An integrator that equips electronics factories needs a floor-standing probe test station with two bays for assembled circuit boards. One operator loads one bay while the other tests. The integrator adds the test program and the tooling for one customer's board, and may change that tooling on site later.

The first board is 80 × 60 × 1.6 mm with two 3.15 mm tooling holes, placed unsymmetrically. It has eight 1 mm pads underneath, each needing 2 N, and a contact tab 11 mm wide and 7 mm long at each short end, used on both faces. All must be connected at once while the board runs from 12 V. Operators scan each board, sometimes type, and read one screen. Supervisors read the station's state from across the hall. A technician must see the contacts from behind with the guards shut. No finger may be caught, even when air or power fails.

The maker is a general equipment builder. It machines, welds, folds sheet, fabricates plastics and wires in house, and buys castings, mouldings, extrusions, printed parts, grinding and coating.

| Target | Value |
|---|---|
| Volume | 40 a year |
| Price without test program | €20,000 at most |
| Width, depth, height | 1,400 × 1,000 × 2,000 mm at most |
| Mass | 300 kg at most, moved by two people |
| Work surface | 800 to 1,000 mm high |
| Reach to board's middle | 500 mm at most |
| Knee room, width × height × depth | 800 × 600 × 200 mm at least |
| Hand room above board | 60 mm at least |
| Start to fully connected | 2 s at most |
| Moving tooling, each bay | 2 kg |
| Load on desk; on keyboard's place | 200 N; 100 N |
| Supply | 230 V, 350 W; air at 6 bar |
| Change of tooling | 10 min at most |
| Safety | IEC 60204-1, ISO 13855 |
| Static | surfaces touching the board earthed or dissipative |

---

**Eight pads and two tabs at once**

The board runs while it is measured, so every contact has to stay made. A travelling needle touches only a few pads at a time, and its gantry would weigh heavily on the €20,000. I choose a fixed bed of spring probes under each board, with the board pressed onto it.

The tabs are used on both faces, which probes from below can't reach. Each gets a floating card-edge socket on a small guided air cylinder that comes in from the end. A 16 bore gives 201 mm² × 0.5 MPa = 100 N. The sockets may advance only when the press is down, because the board drops 5 mm on the way.

The board sits on a sprung carrier, located by two 3 mm pins. Its holes lie unsymmetrically, so it fits one way round. Pin play, bush play, hole patterns and probe lean add up to 0.08 + 0.03 + 0.05 + 0.10 = 0.26 mm. That keeps the probe's centre on a pad of 0.5 mm radius.

The probes work at 4 mm of their 10.2 mm stroke: 8 × 2 = 16 N. Four carrier springs at 7.6 N add 30 N, so the press has to overcome 46 N. The carrier can sink 11 mm. A board lying 4.5 mm high on the corner blocks takes it down 9.5 mm and still meets only springs and probes.

**Pulling the press down**

Hand room of 60 mm plus 5 mm of board travel asks for at least 65 mm of stroke. I take 75 mm, which leaves 70 mm between the push rods and the board.

The obvious press has a cylinder above it. On the upper tie plate, whose top is 1,029 mm above the floor, a 117 mm long cylinder would hide part of the bay from a technician who looks in from behind. A single cylinder below would collide with the probe wiring. So two cylinders hang under each base plate, at the sides, and pull the press plate down. Most of the force closes through base plate, cylinders, press plate, stop bolts and lifting springs; only the 46 N of contact force also passes through the deck, on which the probe plate stands.

Electric screws would do the same job, but each press would need two, kept in step, with drives. Air is already on site, and the price settles it. Two 20 bore cylinders with 10 mm rods pull 2 × 236 mm² × 0.5 MPa = 236 N. Upward they give 2 × 314 × 0.5 = 314 N, against about 80 N for the plate and 2 kg of tooling.

Four 16 mm hardened posts on a 390 × 280 mm pattern guide the plate through ball bushings. The cylinders must not fight them, so each pull rod ends in a 12 mm neck that floats in a 13 mm hole under a cap. The board is 150 mm in front of the cylinders. While closing, that offset costs 46 × 150 / 4 = 1.7 N·m a bushing. Once down, the plate rests on four stop bolts, 95 and 260 mm behind the board's middle.

For a brake I use closed-centre valves, with a pilot check valve in each lower port. With the air gone, what is trapped below the pistons holds the plate up. It leaks away in time, and the plate would sink on a hand. So two steel springs of 0.48 N/mm, 218.5 mm long when free, stand under each plate. With the press up they are 118.5 mm long and push with 2 × 0.48 × 100 = 96 N, more than those 80 N. With it down they push with 2 × 0.48 × 175 = 168 N.

That leaves 236 + 60 − 46 − 168 = 82 N on the stops, counting the plate's own 60 N. The springs stand 190 mm behind the board's middle, so the surplus acts at (296 × 150 − 168 × 190) / 82 = 152 mm, between the stops, and the plate stays seated. Being 40 mm behind the cylinders, the springs cost a bushing 168 × 40 / 4 = 1.7 N·m the other way, which cancels the board's share. If the air goes during a test, the plate rises while the end sockets are still on. They then hold the carrier's 46 N, or 23 N a tab, and the board bears 23 × 7 / 4.7 mm³ = 34 MPa there. If the power goes too, the shut valves let no air in below the pistons. Suction of up to 2 × 314 × 0.1 = 63 N may then stop a plate with 2 kg of tooling after about (168 − 80 − 63) / 0.96 = 26 mm, and it rises further only as air leaks in.

**A hand in the opening**

Two-hand buttons would tie up the operator just when the other bay wants loading. Front doors would slow every cycle. A light curtain with 14 mm resolution leaves the hands free. I estimate 70 ms to stop and allow 20 ms more, for which ISO 13855 asks 2,000 mm/s × 0.09 s = 180 mm. The press plates lie 200 mm behind the beams, the side slides 196 mm and the carriers 181 mm. With the hood's front 40 mm further back, the carriers would lie at 141 mm, only half a millisecond over the bare estimate.

One curtain covers the whole 1,030 mm opening, which saves a second pair. The penalty is that a reach into one bay halts a stroke in the other. A closed press stays clamped and its test runs on. At the rear, two doors with 5 mm polycarbonate windows show the presses, and each has a coded switch at its free corner.

**Desk, hood and knees**

The desk is 1,200 mm wide and 885 mm high, and the board's middle is 450 mm behind its front edge. The hood stands 210 mm back. It carries the monitor, buttons, lamps, scanner holders and a tower light for the supervisors. The keyboard lives in a drawer above the knees. Electrics and computer go behind the knee recess.

A self-supporting sheet cabinet would lose its stiffness each time a side came off for wiring. A welded frame of 40 × 40 × 2 mm steel tube keeps its shape when its covers come off. The front rail spans 1,115 mm; 200 N in its middle gives 200 × 1,115 / 4 / 3,470 mm³ = 16 MPa. Folded skins have 2.4 mm of play over the frame, to take up the error of welding.

For moving, there are four castors rated at 150 kg, which carry about 60 kg each on a flat floor. On an uneven one, two diagonal castors could take 120 kg each, too much for a 100 kg grade; at 150 kg, two carry even the 300 kg allowed. They may swing no wider than 115 − 50 = 65 mm, or they hit the levelling feet. In use, levelling feet lift the wheels 8 mm clear.

**Made forty times a year**

Press tools or castings would never pay back at 40 a year. Skins are laser-cut and folded from 1.2 and 1.5 mm steel, with inside radii of one thickness. Deck and press plates are 12 mm aluminium. The bores that must agree are cut in one holding, and the bushings' seats are 0.2 mm large so that each bushing finds its post before it is tightened. Probe plates are phenolic laminate and nests dissipative acetal, both milled. Cylinders, valves, bushings, probes, slides and safety parts are bought.

Probe plate, carrier, nest and connector box form one cassette, with four screws and one screwed plug. The push rods stand in a small plate held by two more. Both come out at the front.

Mains parts stay in the base. The isolator is 700 mm above the floor, over the 600 mm that IEC 60204-1 asks. Air is set and shut off in an open pocket in the right side, apart from the electrics. Cables climb behind the hood's front posts, and each press has its valves underneath, with equal tubes to its two cylinders.

Assembly runs from frame to electrics, deck, hood and presses. Each press is built and slid by hand on the bench, with its lifting springs tied short until the rod caps hold the plate, then goes in through the rear doorway. Cables and tubes follow while the sides are open; skins, drawer, upper rear doors and roof close it.

**Against the brief**

- Size: met. 1,233 mm over the isolator's handle and the fan, 863 mm over drawer pull and hinges, 1,785 mm high, within 1,400 × 1,000 × 2,000 mm.
- Mass: met by estimate, 241 kg against 300 kg; to be weighed. Moving it with two people is to be tested.
- Work surface and reach: met, 885 mm (800 to 1,000) and 450 mm (500 at most).
- Knee room: met, 920 × 678 × 250 mm (800 × 600 × 200 at least).
- Hand room: met, 70 mm between push rods and board (60 at least).
- View of the contacts from behind: missed for the probes. With a press up, the end sockets can be seen under its plate from a crouch; once it is down, a solid plate would hide them. So it has two openings of 32 × 70 mm behind the push rods. A sight line that rises 22 mm in 100 from a socket's top crosses the plate 37 to 92 mm behind the board's middle, within the openings' 30 to 100 mm, and passes under the top plate to the rear window. The probes stay hidden under the board: can the buyer accept that?
- Time: 75 / 80 + 30 / 100 = 1.24 s at the planned speeds; to be tested.
- Tooling of 2 kg: met on lifting force, 314 N against about 80 N.
- Desk load: met on the rails, at 16 MPa of the steel's 235. Between them, 1.5 mm sheet spans 210 mm and will dip; to be tested.
- Drawer load: to be tested with the drawer fully out.
- Supply: met. Computer 150 W, controls 24 × 3.8 = 91 W and boards 48 W make 289 W, leaving 61 W for losses. The press is sized at 5 bar.
- Tooling change: to be tested.
- Safety: isolator height met, the rest of IEC 60204-1 to be checked; stopping time to be measured on the first machine, and the springs to be tested there with the air off and 2 kg of tooling. The curtain's place allows 90 ms; each 10 ms beyond that would ask another 20 mm. A stopped press stands between cushions of air, so it can give a little; how far is to be measured too. The rear doors don't meet ISO 13855 by distance alone: the press plates end 43.5 mm inside them, which a hand at 1,600 mm/s crosses in 27 ms, while relay, valves and run-on take an estimated 60 ms. Unless the time to open a door is shown to make up the rest, the doors need guard locks. Until that is settled, it isn't shown that no finger can be caught.
- Static: met in the bays by choice of material. The carriers are bare earthed aluminium, but plain acetal, laminate and socket plastic would hold charge where they touch the board. So nests, nest blocks, push rods and end sockets are of dissipative grades. Nests and blocks drain into the carrier, end sockets into their leads' screens, and push rods through the bare press plate and its steel springs. At 1 MΩ, an end socket leaks 12 V / 1 MΩ = 12 µA between contacts. The resistance to earth is to be measured on the first machine. The desk top is plain painted steel; as boards may be laid there, it needs a dissipative coat or an earthed mat, which the model lacks.
- Volume: not shown. The processes suit 40 a year, and only the hood's extruded corner trims need a die of their own; the hours for each station are to be worked out.
- Price: not costed, which must be done before release. Fixed probes, air cylinders, one curtain and folded sheet serve it.

The model below has no view of the probes from behind, no guard locks on the upper rear doors and no dissipative coat or mat on the desk. Its release waits for the buyer's answer on the first, for proof that the doors open slowly enough or locks on them, for the coat or mat, and for the costing.

design.py (build123d, millimetres) builds the pieces and their assembly, and ends with product, the parts list, where each made piece names the folder of its shop programs. Part 1 of 4:

FILE: design.py
"""Two-bay probe test station: a steel desk and hood over two pneumatic bed-of-nails presses."""

from collections import defaultdict
from math import radians, sqrt, tan

from build123d import *


# x = 0 is the middle, y = 0 the desk's front, z = 0 the floor.
# A panel is drawn with its outer face on z = 0 and its flanges toward -z; so is what mounts in it.

# ---------------------------------------------------------------- stock and screws
THIN, SKIN, THICK = 1.2, 1.5, 2  # sheet; bent at an inside radius of one thickness
PLATE, PLATE_R = 12, 4  # aluminium tooling plate, its corners
TUBE, TUBE_WALL, TUBE_R = 40, 2, 4
SEAM, RELIEF_W, LEAD_IN, FIT = 0.5, 2, 0.5, 0.02
PITCH = {3: 0.5, 4: 0.7, 5: 0.8, 6: 1, 8: 1.25, 12: 1.75, 16: 2}
CLEAR = {3: 3.4, 4: 4.5, 5: 5.5, 6: 6.6, 8: 9}  # ISO 273, medium
CAP_HEAD = {3: 5.5, 4: 7, 5: 8.5, 6: 10, 8: 13}  # ISO 4762
SUNK_HEAD = 2.24  # ISO 10642, times the thread
CLINCH = {4: (5.4, 7.9), 5: (6.4, 8.7)}  # shank, body
RIVET_HOLE, RIVET_THREAD = 7, (-4, -10)  # flush rivet nut M5, as set
SKIN_HOLE = 6.6  # for M5, with play for the welded frame
KEY_HOLE = 11  # passes a screw and its key through a tube's near wall
G18, G18_PITCH, G18_L = 9.7, 0.907, 5  # ISO 228 G1/8 air ports

# ---------------------------------------------------------------- desk
WIDTH, DESK_Z, SKIRT_Z = 1200, 885, 100
DEPTH = 850
DESK_EDGE, BAND_H, BAND_T = 77, 20, 2
RECESS_W, RECESS_D, RECESS_Z, RECESS_R = 920, 250, 678, 50
KICK_W, KICK_H = 854, 9  # the knee panel's tongue under the frame
APRON_H = DESK_Z - DESK_EDGE - SEAM - SKIRT_Z
FRAME_X, BACK_Y, FRAME_Z = WIDTH / 2 - SKIN - THIN, DEPTH - SKIN, DESK_Z - SKIN  # the frame's outer faces
FRAME_PLAY = 2 * THIN  # between a welded frame and a skin that is folded round it
POST_X = FRAME_X - TUBE / 2
FRONT_Y, MID_Y, REAR_Y = SKIN + TUBE / 2, RECESS_D + SKIN + TUBE / 2, BACK_Y - TUBE / 2
FLOOR_Z, UNDER_Z = SKIRT_Z + TUBE, FRAME_Z - TUBE  # the posts' ends
CROSS_L, CABINET_Y, CABINET_SPAN = 2 * (FRAME_X - TUBE), (MID_Y + REAR_Y) / 2, REAR_Y - MID_Y
SKIN_SCREW_Z, PANEL_SCREW_Z = (170, 470, 770), (250, 650)
KNEE_PANEL_W, INNER_PANEL_W, INNER_PANEL_Z = 940, 1190, 670
BOND_Z = {"door": 340, "skin": 740, "frame": 800}  # earth points on the rear posts
RAIL_TUBE_L = DEPTH - 4 * SKIN  # the side rails stop short of the skins' bends
FLANGE, SKIN_STUD = 20, 11.5
FOOT_PLATE_W, FOOT_PLATE_L, FOOT_PLATE_T = 120, 826, 10
FOOT_PLATE_X, CLEARANCE = (RECESS_W + FOOT_PLATE_W) / 2, SKIRT_Z - FOOT_PLATE_T
FOOT_X, FOOT_SPAN, FOOT_D, FOOT_THREAD = 528, 730, 100, (54, 130)
DOUBLER_W, STEM_HOLE = 32, 22  # wound right up, the feet clear the floor by 20
CASTOR_SPAN, WHEEL_D, WHEEL_W, WHEEL_TRAIL, WHEEL_DROP, CASTOR_STEM = 500, 68, 26, 30, 48, 20
FAN_Z, FAN_CUT, FAN_SCREWS, FAN_SEAT = 420, 125, 138, 4

# ---------------------------------------------------------------- drawer
DRAWER_W, DRAWER_H, DRAWER_R, DRAWER_Z, DRAWER_GAP = 470, 46, 4, 709, 1.5
PULL_W, PULL_H, PULL_CUT = 108, 38, (96, 28)
TRAY_W, TRAY_D, TRAY_H, DRAWER_TRAVEL = 438, 360, 40, 250
SLIDE_L, SLIDE_H, SLIDE_T, SLIDE_WEB, SLIDE_Y = 350, 35, 12.7, 4, 10
SLIDE_SCREW_Y, RUNNER_T = (40, 220), 6.7
BRACKET_Z, BRACKET_H, BRACKET_FOOT = RECESS_Z + SKIN, 48, 25
CASE_W, CASE_D, CASE_H, CASE_Y, SHELF_W, SHELF_D = 524, 366, 58, SKIN + SEAM, 570, 120
CASE_SCREWS = [(side * 272, y) for y in (275, 350) for side in (-1, 1)]

# ---------------------------------------------------------------- hood; heights are above the desk
HOOD_W, HOOD_H, HOOD_Y, TRIM_R = 1160, 640, RECESS_D - 40, 30
OPENING_W, OPENING_H, JAMB_D, LINTEL_D = 1030, 212, 9, 62
FASCIA_W, HOOD_X, HOOD_FRAME_H = HOOD_W - 2 * TRIM_R, HOOD_W / 2 - SKIN, HOOD_H - SKIN
HOOD_POST_X, HOOD_FRONT_Y = HOOD_X - TUBE / 2, HOOD_Y + TRIM_R + TUBE / 2
DOOR_POST_X, HOOD_CROSS_L = HOOD_POST_X - TUBE, 2 * (HOOD_X - TUBE)
SILL_L, SILL_Y = BACK_Y - HOOD_Y - TRIM_R, (HOOD_FRONT_Y + REAR_Y) / 2
HOOD_BOLT_X, HOOD_BOLT_Y = (POST_X + HOOD_POST_X) / 2, (-180, 180)
SILL_SCREW_Y, HOOD_POST_SCREW_Z, HOOD_CROSS_SCREW_X = (-200, 200), (-180, 180), (-480, 0, 480)
TRIM_WALL, TRIM_BACK, TRIM_SCREW_Z = 3, 6, (-265, 265)
LINTEL_Z = OPENING_H + SKIN + FRAME_PLAY + TUBE / 2
MONITOR_W, MONITOR_H, MONITOR_Z, BEZEL_T, SCREEN = 474, 290, 428, 5, (432, 240)
MONITOR_BODY, MONITOR_D, MONITOR_SCREWS, SCREEN_GAP = (454, 270), 45, (300, 240), 1.2
CLAMP_L, CLAMP_W, CLAMP_REACH, FOAM_T, FOAM_SQUEEZE = 360, 34, 22, 5, 1.6
BUTTON_X, BUTTON_Z, BUTTON_D, BUTTON_L = 418, (543, 471, 399), 29, 36
BUTTON_THREAD, BUTTON_HOLE = 22, 22.3  # IEC 60947-5-1
LAMP_X, LAMP_W, LAMP_CUT, LAMP_L = 328, 28, 24, 24
LAMP_Z = [302 + 49.5 * k for k in range(6)]
SOCKET_Z, SOCKET_HOLE, SOCKET_L = 326, 24, 28
SOCKET_FLANGE, SOCKET_SCREWS = (26, 31, 2), ((-9.5, 12), (9.5, -12))  # D-series panel flange
JACK_X, JACK_Z, JACK_L = 54, 246, 14
HOLDER_X, HOLDER_Z, HOLDER_W, HOLDER_D = 498, 263, 90, 120  # its shelf
HOLDER_BACK, HOLDER_VISOR, HOLDER_LIP, HOLDER_SLOT, HOLDER_SEAT = 77, 45, 44, 36, 42
HOLDER_SCREWS = ((-18, 14), (18, 14))
GROMMET_X, GROMMET_Z, GROMMET_HOLE, CLIP_Z, CLIP_REACH = 505, 236, 14, 400, 11  # for the scanners' leads
SCANNER_Y, SCANNER_RAKE, SCANNER_DROP = -88, 14, 168
TOWER_X, TOWER_Y, TOWER_D, TOWER_BASE_H, TOWER_RING_H = -475, 365, 52, 142, 3
GREEN_H, AMBER_H, RED_H = 40, 33, 36
TOWER_PCD, TOWER_HOLE, TOWER_GLAND = 40, 12.5, 14
IO_X, IO_BOX, IO_SCREWS, IO_SHIFT = 373, (140, 56, 20), 124, 12
IO_PLUG_Y, IO_BUTTON_X = [HOOD_FRONT_Y - 10 + 8 * k for k in range(6)], 390
CURTAIN_Z, CURTAIN, CURTAIN_SCREWS, BEAM_W = OPENING_H / 2, (14, 200, 18), 90, 4  # all its beams cross the opening
# A press stops in an estimated 70 ms, on either channel alone: curtain 10, safety relay 10, valves 20, run-on 30.
# With 20 ms of allowance, ISO 13855 asks 2000 mm/s x 90 ms = 180 behind the beams. Press plates lie 200 behind them, side slides 196, carriers 181.
BEAM_Y = HOOD_Y + 12
HOOD_BOND_X = -470

# ---------------------------------------------------------------- rear doors
DOOR_GAP, DOOR_MEET, DOOR_D, DOOR_LIP = 3, 2, 20, 16
HINGE_W, HINGE_H, HINGE_T, HINGE_REACH, HINGE_SCREWS, HINGE_INSET = 60, 44, 6, 21.5, 25, 34
ANGLE_L, ANGLE_W, ANGLE_H, ANGLE_T, ANGLE_HOLES = 60, 56, 18, 3, 30
LOCK_X, LOCK_DROP, LOCK_L, LOCK_SQUARE, TONGUE_T = 45, 45, 18, 8, 3
KEEPER, DOOR_STUD_X = (140, 25, 3), 470
LOCK_PLAY = 0.6
LOCK_GRIP = DOOR_D + KEEPER[2] + LOCK_PLAY
INLET_H, INLET_Y = 90, BACK_Y - TUBE_R
INLET_Z = FLOOR_Z + INLET_H / 2
BASE_DOOR = (POST_X, FLOOR_Z + INLET_H + DOOR_GAP, UNDER_Z - DOOR_GAP)  # hinge post, lower edge, upper edge
HOOD_DOOR = (DOOR_POST_X, DESK_Z + DOOR_GAP, DESK_Z + HOOD_FRAME_H - TUBE - DOOR_GAP)
WINDOW_X, WINDOW_W, WINDOW_R, WINDOW_SILL = 256, 316, 32, 935
WINDOW_H = 440
WINDOW_Z = WINDOW_SILL + WINDOW_H / 2
PANE, PANE_T, WINDOW_FRAME_CUT = (346, 510), 5, (318, 480)
PANE_SCREWS = ([(x, end * 247) for x in (-140, 0, 140) for end in (-1, 1)]
               + [(side * 166, z) for z in (-210, -70, 70, 210) for side in (-1, 1)])
DOOR_PULL_Z, DOOR_SWITCH_X, DOOR_SWITCH_Y, DOOR_SWITCH_D = 1159, 32, 819, 14
LEFT_SWITCH_X, DOOR_SWITCH_SCREWS, DOOR_SWITCH_HEAD, MAGNET_L = -72, 26, 21, 18
DOOR_SWITCHES = {-1: LEFT_SWITCH_X, 1: DOOR_SWITCH_X}  # each at its door's free corner, which gapes first
DOOR_STOP_X, DOOR_STOP_W, DOOR_STOP_H = 120, 40, 12  # tabs of the desk top that the hood doors shut against

# ---------------------------------------------------------------- deck
DECK_W, DECK_D, WELL_W = 1110, 512, 1076
PAD, PAD_X, PAD_SPAN, PAD_EDGE = (50, 50, 6), (-520, 0, 520), 474, 18
RISER_X, RISER_Y, RISER_WINDOW = 531, 375, (20, 80)  # where the cables climb into the hood
RISER_LANES = {"curtain": (-31, 4), "trunk": (-22, 7), "monitor": (-11, 6), "socket": (-1, 4), "strap": (9, 2), "bond": (17, 3),
               "scanner": (25, 4), "spare": (33, 5)}  # place, diameter
DECK_WIRE_Y, DECK_BOND, DECK_LANE_X = 770, (520, 700), 500
DECK_CLIPS = [(x - CLIP_REACH, y, 0, d) for x, spots, d in ((-DECK_LANE_X, (480, 680), 3), (DECK_LANE_X, (480,), 5),
                                                            *((side * DOOR_SWITCH_X, (480, 680), 5) for side in (-1, 1)))
              for y in spots]  # x, y, turn, cable
DECK_WINDOWS = (((0, 0), 120, 108), ((0, 150), 440, 130), ((-136, 70), 72, 60), ((136, 70), 72, 60))  # under each press: middle, width, depth

# ---------------------------------------------------------------- press; places are from the nest's middle, on the base plate
BAY_X, NEST_Y, BED_Z = 272, 450, UNDER_Z + 2 * PLATE
PRESS_W, PRESS_REAR = 450, 355
BASE_FRONT, PRESS_FRONT, TOP_FRONT = -100, -28, 22
PRESS_Z, TOP_Z = 980 - BED_Z, 1017 - BED_Z  # undersides; a finger's 25 stays between the plates
STROKE = 75
GUIDE_X, GUIDE_Y, GUIDE_D = 195, (50, 330), 16
GUIDES = [(side * GUIDE_X, y) for y in GUIDE_Y for side in (-1, 1)]
SPIGOT_D, SPIGOT_L, SEAT_DEPTH, END_THREAD, END_DRILL = 12, 3.5, 4, 14, 18
BUSH_D, BUSH_L, BUSH_FLANGE, BUSH_FLANGE_T, BUSH_PCD, BUSH_SINK = 28, 37, 37, 6, 38, 4.1  # LMK16UU
BUSH_SEAT = 28.2  # each bushing finds its post before its screws are tightened
STOPS = [(side * 181, y) for y in (95, 260) for side in (-1, 1)]  # bolts under the press plate itself
STOP_H, STOP_L, STOP_HEAD, STOP_CAP = PRESS_Z - STROKE, 40, 7.5, 2  # set to a gauge board in the nest
HAND_SLOT_X, HAND_SLOT = 139, (120, 40)
RAM_Y = 150  # under the press plate's centre of mass
RAMS = [(-GUIDE_X, RAM_Y), (GUIDE_X, RAM_Y)]
RAM_BORE, RAM_ROD, RAM_STROKE, RAM_W, RAM_L, RAM_SCREWS, RAM_THREAD = 20, 10, 80, 36, 117, 22, 10  # ISO 21287
RAM_HEAD, RAM_PISTON, RAM_PORT_Z, RAM_PORT_L, RAM_HOLE = 14, 10, (-8, -109), 11, 18
RAM_OUT = RAM_STROKE + 7  # the rod's end above the cylinder
ELBOW_STEM, ELBOW_Z, PILOT_Z, ELBOW_L = 4, 8, 20, 18  # fittings in the M5 ports
PULL_ROD_D, PULL_ROD_L, PULL_STUD, PULL_FLATS, PULL_FLATS_Z = 16, PRESS_Z + PLATE - RAM_OUT, 10, 14, (4, 14)
NECK_D, NECK_HOLE, NECK_L, CAP_D, CAP_T = 12, 13, PLATE + 0.3, 40, 5
UNDERCUT_D, UNDERCUT_L = 4.5, 2
SWITCH_D, SWITCH_L, SWITCH_MOUTH = 4, 22, 2.5  # in the cylinders' C-slots
RAM_SWITCH_Y = -RAM_BORE / 2 - 4.5
LIFTS = [(side * 110, 190) for side in (-1, 1)]  # springs that lift the press plate when the air is gone
LIFT_D, LIFT_WIRE, LIFT_SEAT_D, LIFT_SEAT = 48.5, 2.5, 49.5, 3  # 8.5 coils, 218.5 free, shot-peened: 48 N each with the press up, 84 N down
LIFT_L = PRESS_Z + 2 * LIFT_SEAT
BASE_BOLTS = [(side * 140, y) for y in (-65, 300) for side in (-1, 1)]
DRIVER_HOLE = 16  # through both plates, over the rear screws of base plate and probe plate
BASE_DOWELS, DOWEL_D, DOWEL_L, DOWEL_SLOT = ((-190, -65), (190, -65)), 6, 20, 12  # one in a hole, one in a slot
HOSE_SHIFT, HOSE_Y, HOSE_HOLE = 24, 54, 6.5  # each hose drops through a hole of its own
LEAD_X, LEAD_Y, LEAD_D = 136, 72, 3  # the grommets that grip the edge sockets' leads
FITTING_WINDOWS, WINDOW_CORNER = ((137, 24, 64, 76), (173, 7, 44, 42)), 8  # x, y, width, depth: they pass the speed controllers
VIEW_WINDOW = (46, 65, 32, 70)  # shows an edge socket from behind while the press is down

# ---------------------------------------------------------------- fixture: a cassette that stands on the deck, in a window of the base plate
PROBE_PLATE, PROBE_PLATE_T, PROBE_PLATE_SCREWS, TOOL_PLAY = (124, 150), 10, (100, 128), 0.2
CARRIER, CARRIER_T, CARRIER_WINDOW = (120, 94), 10, (40, 24)
CARRIER_GAP, CARRIER_TRAVEL = 11, 5  # 6 to spare: a board on the blocks, 4.5 high, still bears only the springs
SHOULDER_SPAN, SHOULDER_D, SHOULDER_L, SHOULDER_THREAD = (102, 76), 6, 25, 6
LINER_BORE, LINER_D, LINER_L, LINER_FLANGE = 6.04, 10, 12, 14  # the bushes that the shoulder screws run in
SHOULDER_SEAT = SHOULDER_L - LINER_L - CARRIER_GAP
SPRING_SPAN, SPRING_D, SPRING_WIRE, SPRING_COILS, SPRING_FREE = (102, 32), 9, 0.7, 9, 34  # 5.2 N at rest, 7.6 N under test
SPRING_SEAT_D, SPRING_SEAT = 9.8, 6
SPRING_L = 2 * SPRING_SEAT + CARRIER_GAP
PROBE_PLATE_TOP = PROBE_PLATE_T - PLATE
CARRIER_Z = PROBE_PLATE_TOP + CARRIER_GAP
CARRIER_BOND, CARRIER_BOND_WIRE = (42, -6), (42, 19)
NEST, NEST_T, NEST_Z = (64, 88), 10.5, CARRIER_Z + CARRIER_T
NEST_SCREWS, NEST_RELIEF, NEST_RELIEF_DEPTH = ((-14, -37), (14, 37)), (44, 24), 3
BLOCK_W, BLOCK_H, BLOCK_REBATE, BLOCK_FLOOR, BLOCK_SCREWS = 22, 15, 8.2, NEST_T - 1, ((16, 6), (6, 16))
FUNNEL_H, FUNNEL_ANGLE = 3.5, 30  # the blocks' lead-in catches a board that is 2.2 off
FUNNEL_SLOPE = tan(radians(FUNNEL_ANGLE))
BLOCK_CORNERS = [Pos(i * NEST[0] / 2, j * (NEST[1] / 2 - BLOCK_W)) * Rot(0, 0, 90 * k)
                 for k, (i, j) in enumerate(((1, 1), (-1, 1), (-1, -1), (1, -1)))]
WORK, PCB_T, WORK_Z = (80, 60), 1.6, NEST_Z + NEST_T
TAB_W, TAB_L, TAB_NOTCH = 11, 7, 3.5  # the fingers at each end of the board
# Pad to probe: pin 0.08, bush 0.03, two hole patterns 0.05, the probe's lean 0.1; 0.26 in all.
PINS, PIN_D, PIN_TIP, PIN_PROUD = ((-26, -24), (26, 16)), 3, 0.5, 3  # they take the board one way round only
PIN_L = CARRIER_T + NEST_T + PIN_PROUD
COLLAR_D, COLLAR_T, COLLAR_SEAT = 5, 2, 5.5  # each pin's collar lies between carrier and nest
GRID = 2.54
PROBES = [(i * GRID, j * GRID) for j in (-3, 3) for i in (-6, -2, 2, 6)]
PROBE_HOLE, PROBE_PASS, PROBE_TAIL, PROBE_TOP = 1.75, 2.5, -26, 15.5
PROBE_STROKE, PROBE_TRAVEL = 10.2, 4  # full, working
PROBE_TIP = WORK_Z - CARRIER_TRAVEL + PROBE_TRAVEL
SENSOR_PASS, SENSOR_L, SENSOR_TOP = 6, 36, WORK_Z - 15
PUSHER_PLATE, PUSHER_PLATE_T, PUSHER_PLATE_SCREWS = (90, 48), 8, 72  # let into the press plate, and changed with the cassette
PUSHERS = [(x, y) for y in (-17, 17) for x in (-18, 0, 18)]
PUSHER_D, PUSHER_TIP, PUSHER_STUD, PUSHER_RELIEF = 6, 3, PUSHER_PLATE_T - 0.5, (3, 1.5)
PUSHER_L = PRESS_Z - STROKE - (WORK_Z + PCB_T - CARRIER_TRAVEL)
BOX_L, BOX_W, BOX_H, BOX_SCREWS = 84, 64, 45, (60, 84)
DSUB_CUT, DSUB_SCREWS, DSUB_H, DSUB_HOOD, DSUB_SHELL, JACK_POST_H = (40, 11), 47, 7, 40, 6, 4.8  # D-sub, shell size B

# ---------------------------------------------------------------- side slides
SIDE_X, SIDE_BODY, SIDE_GAP, SIDE_PLATE_T, SIDE_PORTS = 160, (68, 64, 30), 5, 10, 45
SIDE_BORE, SIDE_STROKE, SIDE_CHAMBER, SIDE_GUIDES, SIDE_SCREWS, SIDE_SINK = 16, 30, 52, 46, (20, 29), 4.5
SIDE_DOWELS, SIDE_DOWEL_D, SIDE_DOWEL_L = 52, 4, 16
SIDE_SWITCH = (8, 24.5)  # y, z: 4.4 from the bore
SIDE_FACE = SIDE_BODY[0] / 2 + SIDE_GAP + SIDE_PLATE_T  # from the cylinder's middle
CONTACT_Z = WORK_Z - CARRIER_TRAVEL + PCB_T / 2
CONTACT_W, CONTACT_H, CONTACT_SCREWS, CONTACT_FLANGE, CONTACT_L, SIDE_BLOCK_L = 32, 8, 23, 6, 19, 28
CONTACT_LEAD_Z, CONTACT_FLOAT, EYELET_D, EYELET_RIM = 6.5, 0.6, 4.2, 1
THROTTLE_PORT_Z, THROTTLE_PORT_L = 8, 24

# ---------------------------------------------------------------- electrics and air
PANEL_Y, PANEL_Z = MID_Y + TUBE / 2 + THICK, 220  # the panel's mounting face and lower edge
RAIL_X, RAIL_Z, RAIL_L, RAIL_SCREWS = -150, 505, 760, (-365, 30, 365)
RAIL_W, RAIL_H = 35, 7.5  # EN 60715
MODULES = {  # width, height, depth, places along the rail
    "Breaker": (36, 82, 70, (-480,)),
    "Mains filter": (50, 90, 70, (-425,)),
    "Terminal row": (80, 60, 48, (-345, -70)),
    "Control supply": (40, 125, 113, (-265,)),
    "Board supply": (32, 125, 102, (-205, -155)),
    "Safety relay": (45, 100, 115, (10,)),
    "Controller": (160, 100, 75, (122,)),
}
DUCT_L, DUCT_W, DUCT_H, DUCT_WALL, DUCT_PITCH, DUCT_SCREWS = 1100, 60, 100, 2, 20, (-500, 0, 500)
DUCT_Z = {end: RAIL_Z + end * 130 for end in (-1, 1)}  # below and above the rail
RELAY_BOARD, RELAY_BOARD_X, RELAY_BOARD_Z, RELAY_BOARD_SCREWS, STANDOFF_D, STANDOFF_L = (160, 100), 280, 284, (150, 90), 4.2, 12
RELAY_BOARD_PLUGS = {"control": (-60, 20), "supply": (-60, -25), "fixture": (60, 18), "meter": (60, -24)}
MANIFOLD, MANIFOLD_Y, MANIFOLD_SCREWS, VALVE_PITCH, FITTING_L = (120, 80, 40), 155, 106, 26, 6  # under each base plate
RAM_FACE_Y = RAM_Y + RAM_W / 2 - MANIFOLD_Y
OUTLETS = {"close": (RAM_FACE_Y + ELBOW_Z, RAM_PORT_Z[0], 4), "open": (RAM_FACE_Y + ELBOW_Z, -30, 4), "pilot": (RAM_FACE_Y + PILOT_Z, -30, 4),
           "return": (-31, -30, 6), "advance": (-17, -30, 6)}  # alike at both ends: y, z, tube
GALLERY_X, GALLERY_Z = {"supply": 45, "exhaust": 25}, -28  # two ports each, at the rear
GALLERY_TUBE, GALLERY_DEPTH, BLANKING_HEAD = 8, 18, (10, 10)  # push-in ports; plugs shut the last two, at the end of the line
SENSOR_PLUG_X, SENSOR_PLUG_Z = (25, 37, 49), -18  # at the front
POCKET, POCKET_Z, POCKET_LIP = (260, 230, 80), 655, 5  # in the right side skin, outside the electrics
AIR_SET_L, AIR_SET_OUT, AIR_SET_SCREWS, AIR_SET_PITCH = 150, 35, (100, 64), 52
BULKHEAD_Z, BULKHEAD_HOLE, BULKHEAD_L, BULKHEAD_NOSE = {"supply": 25, "exhaust": -60}, 16.5, 22, 14  # from the pocket's middle
EARTH_X, EARTH_Z, LUG_L = -520, 285, 20
PC, PC_Y, PC_SCREWS, PLUG_L = (330, 280, 190), 638, (350, 220), 8
PC_PLUGS = {"mains": (-130, 160), "video": (40, 215), "controller": (140, 260), "left socket": (-80, 228), "right socket": (80, 228),
            "left scanner": (-120, 240), "right scanner": (120, 240), "left meter": (-60, 302), "right meter": (60, 302)}
PC_LAN_X = 120
MAINS_X, LAN_X = -480, 300
MAINS_CUT, MAINS_SCREWS, MAINS_L = (27.5, 20), 40, 24  # IEC 60320 C14
ISOLATOR_Z, ISOLATOR_HOLE, ISOLATOR_SCREWS, ISOLATOR_L = 700, 41, 54, 50  # in the left side skin; IEC 60204-1 asks 600 or higher
POST_CLIP_Z, PC_MAINS_Y = (400, 600), 400
FLOOR_CLIPS = ((EARTH_X - CLIP_REACH, 400, 0, 3), (EARTH_X - CLIP_REACH, 640, 0, 3), (-250, PC_MAINS_Y - CLIP_REACH, 90, 7))  # x, y, turn, cable

X, Y, Z = Vector(1, 0, 0), Vector(0, 1, 0), Vector(0, 0, 1)
ABOVE, BELOW = (Align.CENTER, Align.CENTER, Align.MIN), (Align.CENTER, Align.CENTER, Align.MAX)
UPWARD, DOWNWARD = (Align.CENTER, Align.MIN), (Align.CENTER, Align.MAX)
CUT = Mode.SUBTRACT
SIDES = (-1, 1)


# ================================================================ shared features
def corners(span):
    """The four corners of a rectangle about the origin."""
    return [(i * span[0] / 2, j * span[1] / 2) for j in SIDES for i in SIDES]


def pair(span):
    """Two points on x, about the origin."""
    return [(side * span / 2, 0) for side in SIDES]


def bend_section(plane, t):
    with BuildSketch(plane) as section:
        with Locations((-2 * t, 2 * t)):
            Circle(2 * t)
            Circle(t, mode=CUT)
            Rectangle(2 * t, 2 * t, align=(Align.MIN, Align.MAX), mode=Mode.INTERSECT)
    return section.sketch


def leg_section(plane, t, height):
    with BuildSketch(plane) as section:
        with Locations((0, 2 * t)):
            Rectangle(t, height - 2 * t, align=(Align.MAX, Align.MIN))
    return section.sketch


def flange(at, out, length, height, t, toward=-Z, closed=False):
    """A square bend and its leg. at: the middle of the outer corner, 2 t beyond the web's edge.
    closed: the leg runs on to meet its neighbours."""
    plane = Plane(at, x_dir=out, z_dir=out.cross(toward))
    extrude(bend_section(plane, t), length / 2, both=True)
    extrude(leg_section(plane, t, height), length / 2 + (t - 0.2) * closed, both=True)


def tube_section(plane):
    with BuildSketch(plane) as section:
        RectangleRounded(TUBE, TUBE, TUBE_R)
        RectangleRounded(TUBE - 2 * TUBE_WALL, TUBE - 2 * TUBE_WALL, TUBE_R - TUBE_WALL, mode=CUT)
    return section.sketch


def on_wall(wall, points):
    return [Plane(Vector(p) + wall * TUBE / 2, z_dir=wall) for p in points]


def wall_holes(wall, points, d):
    """Holes through the tube's wall that faces that way."""
    with Locations(on_wall(wall, points)):
        Hole(d / 2, 2 * TUBE_WALL)


def rivet_holes(tube):
    with Locations(RIVET_NUTS[tube]):
        seats(RIVET_HOLE, 2 * TUBE_WALL)


def mirrored(piece):
    with BuildPart() as other_hand:
        add(piece)
        mirror(about=Plane.YZ, mode=Mode.REPLACE)
    return other_hand.part


def half_section(*points):
    """The outline (radius, z) of a round piece."""
    with BuildSketch(Plane.XZ) as section:
        with BuildLine():
            Polyline(*points, close=True)
        make_face()
    return section.sketch


def hexagon(across_flats, z):
    with BuildSketch(Plane.XY.offset(z)) as section:
        RegularPolygon(across_flats / 2, 6, major_radius=False)
    return section.sketch


def on_top(points, z):
    return Locations([(x, y, z) for x, y in points])


def underneath(points, z=0):
    return Locations([Plane((x, y, z), z_dir=-Z) for x, y in points])


def sunk_holes(d, depth):
    CounterSinkHole(CLEAR[d] / 2, SUNK_HEAD * d / 2, depth, 90)


def seats(d, depth):
    """Bores that fit something, with their lead-in."""
    CounterSinkHole(d / 2, d / 2 + LEAD_IN, depth, 90)


def switch_slot(plane, place, turn):
    """The section of a cylinder's C-slot, open toward +y as turned."""
    with BuildSketch(plane) as section, Locations(Pos(*place) * Rot(0, 0, turn)):
        Circle(SWITCH_D / 2)
        Rectangle(SWITCH_MOUTH, 2 * SWITCH_D, align=UPWARD)
    return section.sketch


def hinge_heights(door):
    return door[1] + HINGE_INSET, door[2] - HINGE_INSET


def hinge_screw_heights(door):
    return [z + side * HINGE_SCREWS / 2 for z in hinge_heights(door) for side in SIDES]


def along(way, spots, start=0.0):
    return [way * (spot - start) for spot in spots]


# Where each tube has its rivet nuts
SKIN_NUTS = on_wall(X, along(Z, SKIN_SCREW_Z, FLOOR_Z))
ROOF_NUTS = on_wall(Z, along(X, HOOD_CROSS_SCREW_X))
RIVET_NUTS = {
    "Right middle post": SKIN_NUTS + on_wall(Y, along(Z, PANEL_SCREW_Z, FLOOR_Z)),
    "Right rear post": (SKIN_NUTS + on_wall(Y, along(Z, hinge_screw_heights(BASE_DOOR), FLOOR_Z))
                        + on_wall(-Y, along(Z, BOND_Z.values(), FLOOR_Z))),
    "Right top rail": on_wall(Z, [(HOOD_BOLT_X - POST_X, SILL_Y + y - DEPTH / 2) for y in HOOD_BOLT_Y]),
    "Rear rail": on_wall(Z, [(at + x, DOOR_SWITCH_Y - REAR_Y) for at in DOOR_SWITCHES.values() for x, _ in pair(DOOR_SWITCH_SCREWS)]),
    "Hood sill": on_wall(X, along(Y, SILL_SCREW_Y)),
    "Hood side rail": on_wall(X, along(Y, SILL_SCREW_Y)) + on_wall(Z, along(Y, SILL_SCREW_Y)),
    "Hood front rail": ROOF_NUTS,
    "Hood rear rail": ROOF_NUTS,
    "Lintel": on_wall(Y, [X * HOOD_BOND_X]) + on_wall(Z, [(side * IO_X + x, 0) for side in SIDES for x, _ in pair(IO_SCREWS)]),
    "Right hood post": (on_wall(X, along(Z, HOOD_POST_SCREW_Z)) + on_wall(Y, along(Z, [CLIP_Z], HOOD_FRAME_H / 2))
                        + on_wall(-X, along(Z, [CURTAIN_Z + z for z, _ in pair(CURTAIN_SCREWS)], HOOD_FRAME_H / 2))),
    "Door post": on_wall(Y, along(Z, hinge_screw_heights(HOOD_DOOR), DESK_Z)),
}
RIVET_NUTS |= {name.replace("Right", "Left"): [Plane(nut.origin - 2 * nut.origin.X * X, z_dir=nut.z_dir - 2 * nut.z_dir.X * X) for nut in nuts]
               for name, nuts in RIVET_NUTS.items() if name.startswith("Right")}
RIVET_NUTS["Left rear post"] += on_wall(-Y, along(Z, POST_CLIP_Z, FLOOR_Z))


def frame_tube(name, plane, length, centred=True):
    with BuildPart() as tube:
        extrude(tube_section(plane), length / 2 if centred else length, both=centred)
        rivet_holes(name)
    return tube.part


# ================================================================ base frame: MIG-welded tube
def make_foot_plate():
    with BuildPart() as plate:
        with BuildSketch():
            RectangleRounded(FOOT_PLATE_W, FOOT_PLATE_L, 2)
        extrude(amount=FOOT_PLATE_T)
        for thread, span in ((16, FOOT_SPAN), (12, CASTOR_SPAN)):
            with Locations((FOOT_X - FOOT_PLATE_X, 0)), GridLocations(0, span, 1, 2):
                Hole(thread / 2)
    return plate.part


def make_foot_doubler():
    """Welded on the foot plate and tapped with it, for 20 of thread; the origin is on the foot's axis."""
    reach = (FOOT_SPAN - CASTOR_SPAN) / 2
    with BuildPart() as doubler:
        with BuildSketch(), Locations((0, -reach / 2)):
            SlotCenterToCenter(reach, DOUBLER_W, rotation=90)
        extrude(amount=FOOT_PLATE_T)
        Hole(16 / 2)
        with Locations((0, -reach)):
            Hole(12 / 2)
    return doubler.part


def make_bottom_rail():
    with BuildPart() as rail:
        extrude(tube_section(Plane.XZ), RAIL_TUBE_L / 2, both=True)
    return rail.part


def make_right_top_rail():
    return frame_tube("Right top rail", Plane.XZ, RAIL_TUBE_L)


def make_left_top_rail():
    return frame_tube("Left top rail", Plane.XZ, RAIL_TUBE_L)


def make_cross_rail():
    with BuildPart() as rail:
        extrude(tube_section(Plane.YZ), CROSS_L / 2, both=True)
        wall_holes(-Z, [(CROSS_L / 4, 0, 0)], CLEAR[5])  # vent
    return rail.part


def make_rear_rail():
    return frame_tube("Rear rail", Plane.YZ, CROSS_L)


def base_post(name):
    return frame_tube(name, Plane.XY, UNDER_Z - FLOOR_Z, centred=False)


def make_front_post():
    with BuildPart() as post:
        extrude(tube_section(Plane.XY), UNDER_Z - FLOOR_Z)
        wall_holes(-X, [(0, 0, TUBE)], CLEAR[5])  # vent
    return post.part


def make_left_middle_post():
    return base_post("Left middle post")


def make_right_middle_post():
    return base_post("Right middle post")


def make_left_rear_post():
    return base_post("Left rear post")


def make_right_rear_post():
    return base_post("Right rear post")


def make_deck_pad():
    with BuildPart() as pad:
        with BuildSketch(), Locations((0, PAD_EDGE)):
            RectangleRounded(*PAD[:2], 4, align=DOWNWARD)
        extrude(amount=-PAD[2])
        Hole(6 / 2)
    return pad.part


def make_door_keeper():
    with BuildPart() as keeper:
        with BuildSketch() as outline:
            Rectangle(*KEEPER[:2], align=DOWNWARD)
            fillet(outline.vertices().group_by(Axis.Y)[0], 5)
        extrude(amount=-KEEPER[2])
    return keeper.part


def make_floor_pan():
    width, depth = CROSS_L - 10, CABINET_SPAN
    with BuildPart() as pan:
        with BuildSketch():
            Rectangle(width - 4 * SKIN, depth)
        extrude(amount=SKIN)
        for side in SIDES:
            flange((side * width / 2, 0, 0), X * side, depth, FLANGE, SKIN, Z)
        with Locations((0, PC_Y - CABINET_Y)), Locations(corners(PC_SCREWS)):
            Hole(CLINCH[5][0] / 2)
        with Locations([(x, y - CABINET_Y) for x, y, *_ in FLOOR_CLIPS]):
            Hole(CLINCH[5][0] / 2)
        with Locations((0, (DEPTH + FOOT_SPAN) / 2 - CABINET_Y)), Locations(pair(2 * FOOT_X)):
            Hole(STEM_HOLE / 2)
    return pan.part


def make_inlet_panel():
    """Seen from the rear, so x runs the other way."""
    with BuildPart() as panel:
        with BuildSketch():
            with Locations((0, -SKIN)):
                Rectangle(CROSS_L, INLET_H - 2 * SKIN)
            with Locations((-MAINS_X, 0)):
                RectangleRounded(*MAINS_CUT, 2, mode=CUT)
        extrude(amount=-SKIN)
        flange((0, INLET_H / 2, 0), Y, CROSS_L, FLANGE, SKIN)
        with Locations((-LAN_X, 0)):
            Hole(SOCKET_HOLE / 2)
        for x, screws in ((MAINS_X, pair(MAINS_SCREWS)), (LAN_X, SOCKET_SCREWS)):
            with Locations((-x, 0)), Locations(*screws):
                Hole(CLEAR[3] / 2)
    return panel.part


# ================================================================ desk skins
def recess_outline(plane, grow=0.0):
    with BuildSketch(plane) as outline:
        Rectangle(RECESS_W + 2 * grow, RECESS_Z - SKIRT_Z + grow, align=UPWARD)
        fillet(outline.vertices().group_by(Axis.Y)[-1], RECESS_R + grow)
    return outline.sketch


def make_apron():
    """Its wings pass the frame with play, and lap the side skins at the middle posts."""
    with BuildPart() as apron:
        with BuildSketch():
            Rectangle(WIDTH - 4 * SKIN, APRON_H, align=UPWARD)
            with Locations((0, DRAWER_Z - SKIRT_Z)):
                RectangleRounded(DRAWER_W + 2 * DRAWER_GAP, DRAWER_H + 2 * DRAWER_GAP, DRAWER_R + DRAWER_GAP, mode=CUT)
        extrude(amount=-SKIN)
        extrude(recess_outline(Plane.XY), -SKIN, mode=CUT)
        for side in SIDES:
            flange((side * WIDTH / 2, APRON_H / 2, 0), X * side, APRON_H, MID_Y + TUBE / 2, SKIN)
        with Locations([Plane((0, z - SKIRT_Z, -MID_Y), z_dir=X) for z in SKIN_SCREW_Z]):
            Hole(SKIN_HOLE / 2)
    return apron.part


def make_knee_lining():
    depth = RECESS_D - THIN
    with BuildPart() as lining:
        extrude(recess_outline(Plane.XY, SKIN), -depth)
        extrude(recess_outline(Plane.XY), -depth, mode=CUT)
    return lining.part


def make_knee_panel():
    """Its top is folded back as the floor of the drawer's case."""
    height, front = BRACKET_Z - SKIRT_Z, MID_Y - TUBE / 2 - THIN
    with BuildPart() as panel:
        with BuildSketch():
            Rectangle(KNEE_PANEL_W, height, align=UPWARD)
            Rectangle(KICK_W, KICK_H, align=DOWNWARD)
            with Locations((0, height)):
                Rectangle(SHELF_W, 4 * THIN, mode=CUT)
                with Locations(pair(SHELF_W + RELIEF_W)):
                    SlotOverall(8 * THIN, RELIEF_W, rotation=90, mode=CUT)
        extrude(amount=-THIN)
        flange((0, height, 0), Y, SHELF_W, SHELF_D, THIN)
        with Locations([Plane((x, height, front - y), z_dir=Y) for x, y in CASE_SCREWS]):
            Hole(CLINCH[4][0] / 2, THIN)
    return panel.part


def side_skin():
    width, lip = CABINET_SPAN + TUBE, CABINET_SPAN - TUBE - 10
    with BuildPart() as skin:
        with BuildSketch():
            Rectangle(width, APRON_H, align=UPWARD)
            with Locations((0, APRON_H)):
                Rectangle(lip, 4 * THIN, mode=CUT)
                with Locations(pair(lip + RELIEF_W)):
                    SlotOverall(8 * THIN, RELIEF_W, rotation=90, mode=CUT)
            with Locations((0, FAN_Z - SKIRT_Z)):
                RectangleRounded(FAN_CUT, FAN_CUT, 3, mode=CUT)
        extrude(amount=-THIN)
        flange((0, APRON_H, 0), Y, lip, FLANGE, THIN)
        with Locations([(side * CABINET_SPAN / 2, z - SKIRT_Z) for side in SIDES for z in SKIN_SCREW_Z]):
            Hole(SKIN_HOLE / 2)
        with Locations(Plane((0, APRON_H, -SKIN_STUD), z_dir=Y)):
            Hole(5 / 2, THIN)
        with Locations((0, FAN_Z - SKIRT_Z)), GridLocations(FAN_SCREWS, FAN_SCREWS, 2, 2):
            Hole(CLINCH[4][0] / 2)
    return skin.part


def make_left_side_skin():
    with BuildPart() as skin:
        add(side_skin())
        with Locations((0, ISOLATOR_Z - SKIRT_Z)):
            Hole(ISOLATOR_HOLE / 2)
            with Locations(pair(ISOLATOR_SCREWS)):
                Hole(CLEAR[3] / 2)
    return skin.part


def make_right_side_skin():
    with BuildPart() as skin:
        add(side_skin())
        with BuildSketch(), Locations((0, POCKET_Z - SKIRT_Z)):
            RectangleRounded(POCKET[0] - 2 * POCKET_LIP, POCKET[1] - 2 * POCKET_LIP, WINDOW_CORNER)
        extrude(amount=-THIN, mode=CUT)
    return skin.part


def make_air_pocket():
    """A pan behind the right side skin for the air service unit; the origin is behind its back, and x runs to the rear."""
    width, height, depth = POCKET
    with BuildPart() as pocket:
        with BuildSketch():
            Rectangle(width - 4 * SKIN, height - 4 * SKIN)
        extrude(amount=SKIN)
        with Locations((0, BULKHEAD_Z["supply"])), Locations(corners(AIR_SET_SCREWS)):
            Hole(CLINCH[4][0] / 2)
        for side in SIDES:
            flange((side * width / 2, 0, 0), X * side, height - 4 * SKIN, depth, SKIN, Z, closed=True)
            flange((0, side * height / 2, 0), Y * side, width - 4 * SKIN, depth, SKIN, Z, closed=True)
        with Locations([Plane((width / 2, z, SKIN + AIR_SET_OUT), z_dir=X) for z in BULKHEAD_Z.values()]):
            Hole(BULKHEAD_HOLE / 2, SKIN)
        with Locations(Plane((AIR_SET_PITCH, height / 2, SKIN + AIR_SET_OUT), z_dir=Y)):
            Hole(GROMMET_HOLE / 2, SKIN)
    return pocket.part


def make_desk_top():
    """It drops over the frame with play, and the hood's screws clamp it down."""
    middle = (DEPTH + FRAME_PLAY) / 2
    width, depth = WIDTH - 4 * SKIN, 2 * middle - 4 * SKIN
    door_stops = [(side * DOOR_STOP_X, BACK_Y - DOOR_D - SKIN - middle, 0) for side in SIDES]
    with BuildPart() as top:
        with BuildSketch():
            Rectangle(width, depth)
            with Locations((0, CABINET_Y - middle)):
                RectangleRounded(WELL_W, DECK_D + 4, 6, mode=CUT)
            with Locations(door_stops), Locations((0, 2 * SKIN)):
                Rectangle(DOOR_STOP_W + 2 * RELIEF_W, TUBE, align=DOWNWARD, mode=CUT)
                with Locations(pair(DOOR_STOP_W + RELIEF_W)):
                    SlotOverall(3 * SKIN, RELIEF_W, rotation=90, mode=CUT)
        extrude(amount=-SKIN)
        with Locations([(side * HOOD_BOLT_X, SILL_Y + y - middle) for side in SIDES for y in HOOD_BOLT_Y]):
            Hole(SKIN_HOLE / 2)
        with Locations([(x, DOOR_SWITCH_Y - middle) for x in DOOR_SWITCHES.values()]), Locations(pair(DOOR_SWITCH_SCREWS)):
            Hole(SKIN_HOLE / 2)
        flange((0, -middle, 0), -Y, width, DESK_EDGE, SKIN, closed=True)
        flange((0, middle, 0), Y, width, TUBE, SKIN, closed=True)
        for side in SIDES:
            flange((side * WIDTH / 2, 0, 0), X * side, depth, DESK_EDGE, SKIN, closed=True)
        for at in door_stops:
            flange(Vector(at) - Z * SKIN, -Y, DOOR_STOP_W, DOOR_STOP_H, SKIN, Z)
    return top.part


def make_band():
    with BuildPart() as band:
        with BuildSketch():
            RectangleRounded(WIDTH - 4 * SKIN, BAND_H, 1, align=DOWNWARD)
        extrude(amount=BAND_T)
    return band.part


def make_deck():
    with BuildPart() as deck:
        bays = [(side * BAY_X, NEST_Y - CABINET_Y) for side in SIDES]
        with BuildSketch() as outline:
            Rectangle(DECK_W, DECK_D)
            for middle, width, depth in DECK_WINDOWS:
                with Locations(bays), Locations(middle):
                    Rectangle(width, depth, mode=CUT)
            with Locations((0, RISER_Y - CABINET_Y)), Locations(pair(2 * RISER_X)):
                Rectangle(*RISER_WINDOW, mode=CUT)
            fillet(outline.vertices(), WINDOW_CORNER)
        extrude(amount=PLATE)
        with Locations([(x, end * PAD_SPAN / 2) for x in PAD_X for end in SIDES]):
            Hole(CLEAR[6] / 2)
        with Locations(bays), Locations(BASE_BOLTS):
            Hole(8 / 2)
        with Locations(bays), Locations(*BASE_DOWELS):
            Hole((DOWEL_D - FIT) / 2)
        with Locations(bays), Locations(corners(PROBE_PLATE_SCREWS)):
            Hole(5 / 2)
        with Locations((0, DECK_WIRE_Y - CABINET_Y)), Locations(pair(2 * DOOR_SWITCH_X)):
            Hole(GROMMET_HOLE / 2)
        with Locations((0, -CABINET_Y)), Locations(DECK_BOND, *[clip[:2] for clip in DECK_CLIPS]):
            Hole(5 / 2)
    return deck.part


# ================================================================ drawer
def make_drawer_front():
    with BuildPart() as front:
        with BuildSketch():
            RectangleRounded(DRAWER_W, DRAWER_H, DRAWER_R)
            Rectangle(*PULL_CUT, mode=CUT)
        extrude(amount=-THIN)
    return front.part


def make_drawer_tray():
    """The origin is under the middle of the open front edge."""
    width, depth = TRAY_W - 4 * THIN, TRAY_D - 2 * THIN
    with BuildPart() as tray:
        with BuildSketch():
            Rectangle(width, depth, align=UPWARD)
        extrude(amount=THIN)
        flange((0, TRAY_D, 0), Y, width, TRAY_H, THIN, Z, closed=True)
        for side in SIDES:
            flange((side * TRAY_W / 2, depth / 2, 0), X * side, depth, TRAY_H, THIN, Z)
        with Locations([Plane((0, SLIDE_Y + y - THIN, TRAY_H / 2), z_dir=X) for y in SLIDE_SCREW_Y]):
            Hole(CLEAR[4] / 2)
    return tray.part


def make_slide_bracket():
    """Pierced alike from both ends, so that it serves on either side."""
    with BuildPart() as bracket:
        with BuildSketch(), Locations((2 * THICK, 0)):
            Rectangle(BRACKET_FOOT - 2 * THICK, SLIDE_L, align=(Align.MIN, Align.CENTER))
        extrude(amount=THICK)
        flange((0, 0, 0), -X, SLIDE_L, BRACKET_H, THICK, Z)
        with Locations([Plane((0, end * (y - SLIDE_L / 2), DRAWER_Z - BRACKET_Z), z_dir=X) for y in SLIDE_SCREW_Y for end in SIDES]):
            Hole(CLEAR[4] / 2)
    return bracket.part


def make_drawer_case():
    """Shuts the drawer off from the electrics; the origin is on the middle of its top's front edge."""
    width, depth = CASE_W - 4 * THIN, CASE_D - 2 * THIN
    with BuildPart() as case:
        with BuildSketch():
            Rectangle(width, depth, align=UPWARD)
        extrude(amount=-THIN)
        flange((0, CASE_D, 0), Y, width, CASE_H - SEAM, THIN, closed=True)
        for side in SIDES:
            flange((side * CASE_W / 2, depth / 2, 0), X * side, depth, CASE_H - 2 * THIN, THIN)
            flange((side * (CASE_W / 2 - THIN), depth / 2, -CASE_H), -Z, depth, FLANGE, THIN, X * side)
        with Locations((0, -CASE_Y)), Locations(CASE_SCREWS):
            Hole(CLEAR[4] / 2)
    return case.part


# ================================================================ hood frame: MIG-welded tube
def make_hood_sill():
    bolts = [(HOOD_BOLT_X - HOOD_POST_X, y, 0) for y in HOOD_BOLT_Y]
    with BuildPart() as sill:
        extrude(tube_section(Plane.XZ), SILL_L / 2, both=True)
        rivet_holes("Hood sill")
        wall_holes(-Z, bolts, SKIN_HOLE)
        wall_holes(Z, bolts, KEY_HOLE)
    return sill.part


def make_hood_side_rail():
    return frame_tube("Hood side rail", Plane.XZ, SILL_L)


def make_hood_front_rail():
    return frame_tube("Hood front rail", Plane.YZ, HOOD_CROSS_L)


def make_hood_rear_rail():
    return frame_tube("Hood rear rail", Plane.YZ, HOOD_CROSS_L)


def make_lintel():
    return frame_tube("Lintel", Plane.YZ, HOOD_CROSS_L)


def make_right_hood_post():
    screws = along(Z, HOOD_POST_SCREW_Z)
    with BuildPart() as post:
        extrude(tube_section(Plane.XY), HOOD_FRAME_H / 2 - TUBE, both=True)
        rivet_holes("Right hood post")
        wall_holes(-Y, screws, SKIN_HOLE)
        wall_holes(Y, screws, KEY_HOLE)
    return post.part


def make_left_hood_post():
    return mirrored(make_right_hood_post())


def make_door_post():
    return frame_tube("Door post", Plane.XY, HOOD_FRAME_H - TUBE, centred=False)

# ================================================================ hood skins
def make_fascia():
    """A flange runs down each side to the foot of the leg, and is screwed to the corner trim."""
    width, height = FASCIA_W - 4 * SKIN, HOOD_H - 2 * SKIN
    jamb_h = OPENING_H - LINTEL_D - RELIEF_W  # the lintel's flange takes the blank above it
    with BuildPart() as fascia:
        with BuildSketch():
            Rectangle(width, height, align=UPWARD)
            Rectangle(OPENING_W, OPENING_H + 2 * SKIN, align=UPWARD, mode=CUT)
            Rectangle(OPENING_W + 4 * SKIN, jamb_h, align=UPWARD, mode=CUT)
            with Locations((0, jamb_h + RELIEF_W / 2)):
                SlotOverall(OPENING_W + 7 * SKIN, RELIEF_W, mode=CUT)
            with Locations((0, MONITOR_Z)):
                RectangleRounded(MONITOR_BODY[0] + SEAM, MONITOR_BODY[1] + SEAM, 2, mode=CUT)
            with Locations([(side * LAMP_X, z) for side in SIDES for z in LAMP_Z]):
                Rectangle(LAMP_CUT, LAMP_CUT, mode=CUT)
        extrude(amount=-SKIN)
        with Locations([(side * BUTTON_X, z) for side in SIDES for z in BUTTON_Z]):
            Hole(BUTTON_HOLE / 2)
        with Locations([(side * BUTTON_X, SOCKET_Z) for side in SIDES]):
            Hole(SOCKET_HOLE / 2)
            with Locations(*SOCKET_SCREWS):
                Hole(CLEAR[3] / 2)
        with Locations([(side * GROMMET_X, GROMMET_Z) for side in SIDES]):
            Hole(GROMMET_HOLE / 2)
        with Locations([(side * JACK_X, JACK_Z) for side in SIDES]):
            Hole(CLEAR[6] / 2)
        with Locations([(side * HOLDER_X, HOLDER_Z) for side in SIDES]), Locations(*HOLDER_SCREWS):
            Hole(CLINCH[4][0] / 2)
        flange((0, HOOD_H, 0), Y, width, TRIM_R + TUBE, SKIN, closed=True)
        flange((0, OPENING_H, 0), -Y, OPENING_W - 2 * RELIEF_W, LINTEL_D, SKIN)
        for side in SIDES:
            flange((side * OPENING_W / 2, jamb_h / 2, 0), X * -side, jamb_h, JAMB_D, SKIN)
            flange((side * FASCIA_W / 2, height / 2, 0), X * side, height, TRIM_R - SEAM, SKIN)
        with Locations([Plane((x, HOOD_H, HOOD_Y - HOOD_FRONT_Y), z_dir=Y) for x in HOOD_CROSS_SCREW_X]):
            Hole(SKIN_HOLE / 2, SKIN)
        with Locations([Plane((0, HOOD_FRAME_H / 2 + z, -TRIM_R / 2), z_dir=X) for z in TRIM_SCREW_Z]):
            Hole(SKIN_HOLE / 2)
    return fascia.part


def make_corner_trim():
    """A hollow quarter round; the origin is on the centre line of its curve."""
    with BuildPart() as trim:
        with BuildSketch() as outside:
            Circle(TRIM_R)
            Rectangle(TRIM_R, TRIM_R, align=(Align.MIN, Align.MAX), mode=Mode.INTERSECT)
            fillet(outside.vertices(), 0.5)
        extrude(amount=HOOD_FRAME_H / 2, both=True)
        with BuildSketch() as hollow:
            Circle(TRIM_R - TRIM_WALL)
            with Locations((TRIM_BACK, -TRIM_BACK)):
                Rectangle(TRIM_R, TRIM_R, align=(Align.MIN, Align.MAX), mode=Mode.INTERSECT)
            fillet(hollow.vertices(), 2)
        extrude(amount=HOOD_FRAME_H / 2, both=True, mode=CUT)
        with Locations([Plane((HOOD_POST_X - FASCIA_W / 2, 0, z), z_dir=Y) for z in HOOD_POST_SCREW_Z]):
            Hole(5 / 2, TRIM_BACK)
        with Locations([Plane((0, -TRIM_R / 2, z), z_dir=-X) for z in TRIM_SCREW_Z]):
            Hole(5 / 2, TRIM_BACK)
    return trim.part


HOOD_SIDE_SCREWS = ([(y, end * (HOOD_FRAME_H - TUBE) / 2) for y in SILL_SCREW_Y for end in SIDES]
                    + [(HOOD_FRONT_Y - SILL_Y, z) for z in HOOD_POST_SCREW_Z])
ROOF_SCREWS = ([(side * HOOD_POST_X, y) for side in SIDES for y in SILL_SCREW_Y]
               + [(x, REAR_Y - SILL_Y) for x in HOOD_CROSS_SCREW_X])


def make_hood_side():
    with BuildPart() as skin:
        with BuildSketch():
            Rectangle(SILL_L, HOOD_FRAME_H)
        extrude(amount=-THIN)
        flange((SILL_L / 2 + 2 * THIN, 0, 0), X, HOOD_FRAME_H, TUBE + 6, THIN)
        with Locations(HOOD_SIDE_SCREWS):
            Hole(SKIN_HOLE / 2)
    return skin.part


def make_roof():
    """Its two ears cap the corner trims; a lip behind the front rail stiffens it."""
    front, seam, lip = HOOD_Y - SILL_Y, HOOD_FRONT_Y + TUBE / 2 + SEAM - SILL_Y, HOOD_CROSS_L - 20
    with BuildPart() as roof:
        with BuildSketch() as outline:
            with Locations((0, front)):
                Rectangle(HOOD_W, DEPTH - HOOD_Y, align=UPWARD)
            fillet(outline.vertices().group_by(Axis.Y)[0], TRIM_R)
            with Locations((0, seam)):
                Rectangle(FASCIA_W - 2 * SKIN + SEAM, 2 * TUBE, align=DOWNWARD, mode=CUT)
                Rectangle(lip, 4 * SKIN, mode=CUT)
                with Locations(pair(lip + RELIEF_W)):
                    SlotOverall(7 * SKIN, RELIEF_W, rotation=90, mode=CUT)
        extrude(amount=-SKIN)
        flange((0, seam, 0), -Y, lip, FLANGE, SKIN)
        with Locations(ROOF_SCREWS):
            Hole(SKIN_HOLE / 2)
        with Locations((TOWER_X, TOWER_Y - SILL_Y)):
            Hole(TOWER_HOLE / 2)
            with PolarLocations(TOWER_PCD / 2, 3):
                Hole(CLEAR[4] / 2)
    return roof.part


def make_scanner_holder():
    """The origin is where the shelf's top meets the fascia. The scanner's neck drops into the keyhole."""
    width, depth = HOLDER_W - 4 * SKIN, HOLDER_D - 4 * SKIN
    lip = (width - HOLDER_SLOT) / 2
    with BuildPart() as holder:
        with BuildSketch():
            with Locations((0, -HOLDER_D / 2)):
                Rectangle(width, depth)
            with Locations((0, SCANNER_Y)):
                Circle(HOLDER_SEAT / 2, mode=CUT)
                Rectangle(HOLDER_SLOT, HOLDER_D, align=DOWNWARD, mode=CUT)
        extrude(amount=-SKIN)
        flange((0, 0, -SKIN), Y, width, HOLDER_BACK - SKIN, SKIN, Z)
        flange((0, 0, HOLDER_BACK), Z, width, HOLDER_VISOR, SKIN, -Y)
        for side in SIDES:
            flange((side * HOLDER_W / 2, -HOLDER_D / 2, 0), X * side, depth, HOLDER_LIP, SKIN)
            with Locations((side * (HOLDER_W - SKIN) / 2, -SKIN, -2 * SKIN)):  # the cheeks run on to the fascia, as gussets
                Box(SKIN, 2 * SKIN, HOLDER_LIP - 2 * SKIN, align=BELOW)
            flange((side * (HOLDER_SLOT + lip) / 2, -HOLDER_D, 0), -Y, lip, HOLDER_LIP, SKIN)
        with Locations([Plane((x, 0, z), z_dir=Y) for x, z in HOLDER_SCREWS]):
            Hole(CLEAR[4] / 2)
    return holder.part


def make_monitor_clamp():
    with BuildPart() as clamp:
        with BuildSketch(), Locations((0, CLAMP_REACH - 2 * THICK)):
            Rectangle(CLAMP_L, CLAMP_W - 2 * THICK, align=DOWNWARD)
        extrude(amount=-THICK)
        flange((0, CLAMP_REACH, 0), Y, CLAMP_L, MONITOR_D + THICK - SKIN - FOAM_T + FOAM_SQUEEZE, THICK)
        with Locations(pair(MONITOR_SCREWS[0])):
            Hole(CLEAR[4] / 2)
    return clamp.part


# ================================================================ rear doors
def left_door(door, magnet=None, pull=False):
    """Seen from the rear; the origin is on the machine's middle, at the door's lower edge."""
    post_x, low, high = door
    width, height = post_x - TUBE / 2 - DOOR_GAP - DOOR_MEET, high - low
    middle = Vector(DOOR_MEET + width / 2, height / 2)
    with BuildPart() as pan:
        with BuildSketch():
            with Locations(middle):
                Rectangle(width - 4 * THIN, height - 4 * THIN)
            if door is HOOD_DOOR:
                with Locations((0, DESK_Z - low)), Locations(magnet):
                    Circle(CLEAR[4] / 2, mode=CUT)
                with Locations((WINDOW_X, WINDOW_Z - low)):
                    RectangleRounded(WINDOW_W, WINDOW_H, WINDOW_R, mode=CUT)
                    with Locations(PANE_SCREWS):
                        Circle(CLEAR[4] / 2, mode=CUT)
            if pull:
                with Locations((LOCK_X, DOOR_PULL_Z - low)):
                    Rectangle(*PULL_CUT, rotation=90, mode=CUT)
        extrude(amount=-THIN)
        with Locations([(post_x - 2 * HINGE_REACH, z - low) for z in hinge_screw_heights(door)]):
            Hole(CLEAR[5] / 2)
        with Locations((LOCK_X, height - LOCK_DROP)):
            Hole(BUTTON_HOLE / 2)
        for side in SIDES:
            lipped = door is HOOD_DOOR and side < 0  # the edge where the two meet
            flange(middle + X * side * width / 2, X * side, height - 4 * THIN, DOOR_D - 2 * THIN * lipped, THIN, closed=not lipped)
            if lipped:
                flange((DOOR_MEET, height / 2, -DOOR_D), -Z, height - 4 * THIN, DOOR_LIP, THIN, X)
            flange(middle + Y * side * height / 2, Y * side, width - 4 * THIN, DOOR_D, THIN, closed=True)
        if door is BASE_DOOR:
            with Locations(Plane((DOOR_STUD_X, 0, -SKIN_STUD), z_dir=-Y)):
                Hole(5 / 2, THIN)
    return pan.part


def make_left_base_door():
    return left_door(BASE_DOOR)


def make_right_base_door():
    return mirrored(left_door(BASE_DOOR))


def make_left_hood_door():
    return left_door(HOOD_DOOR, (-LEFT_SWITCH_X, DOOR_SWITCH_HEAD), pull=True)


def make_right_hood_door():
    return mirrored(left_door(HOOD_DOOR, (DOOR_SWITCH_X, DOOR_SWITCH_HEAD)))
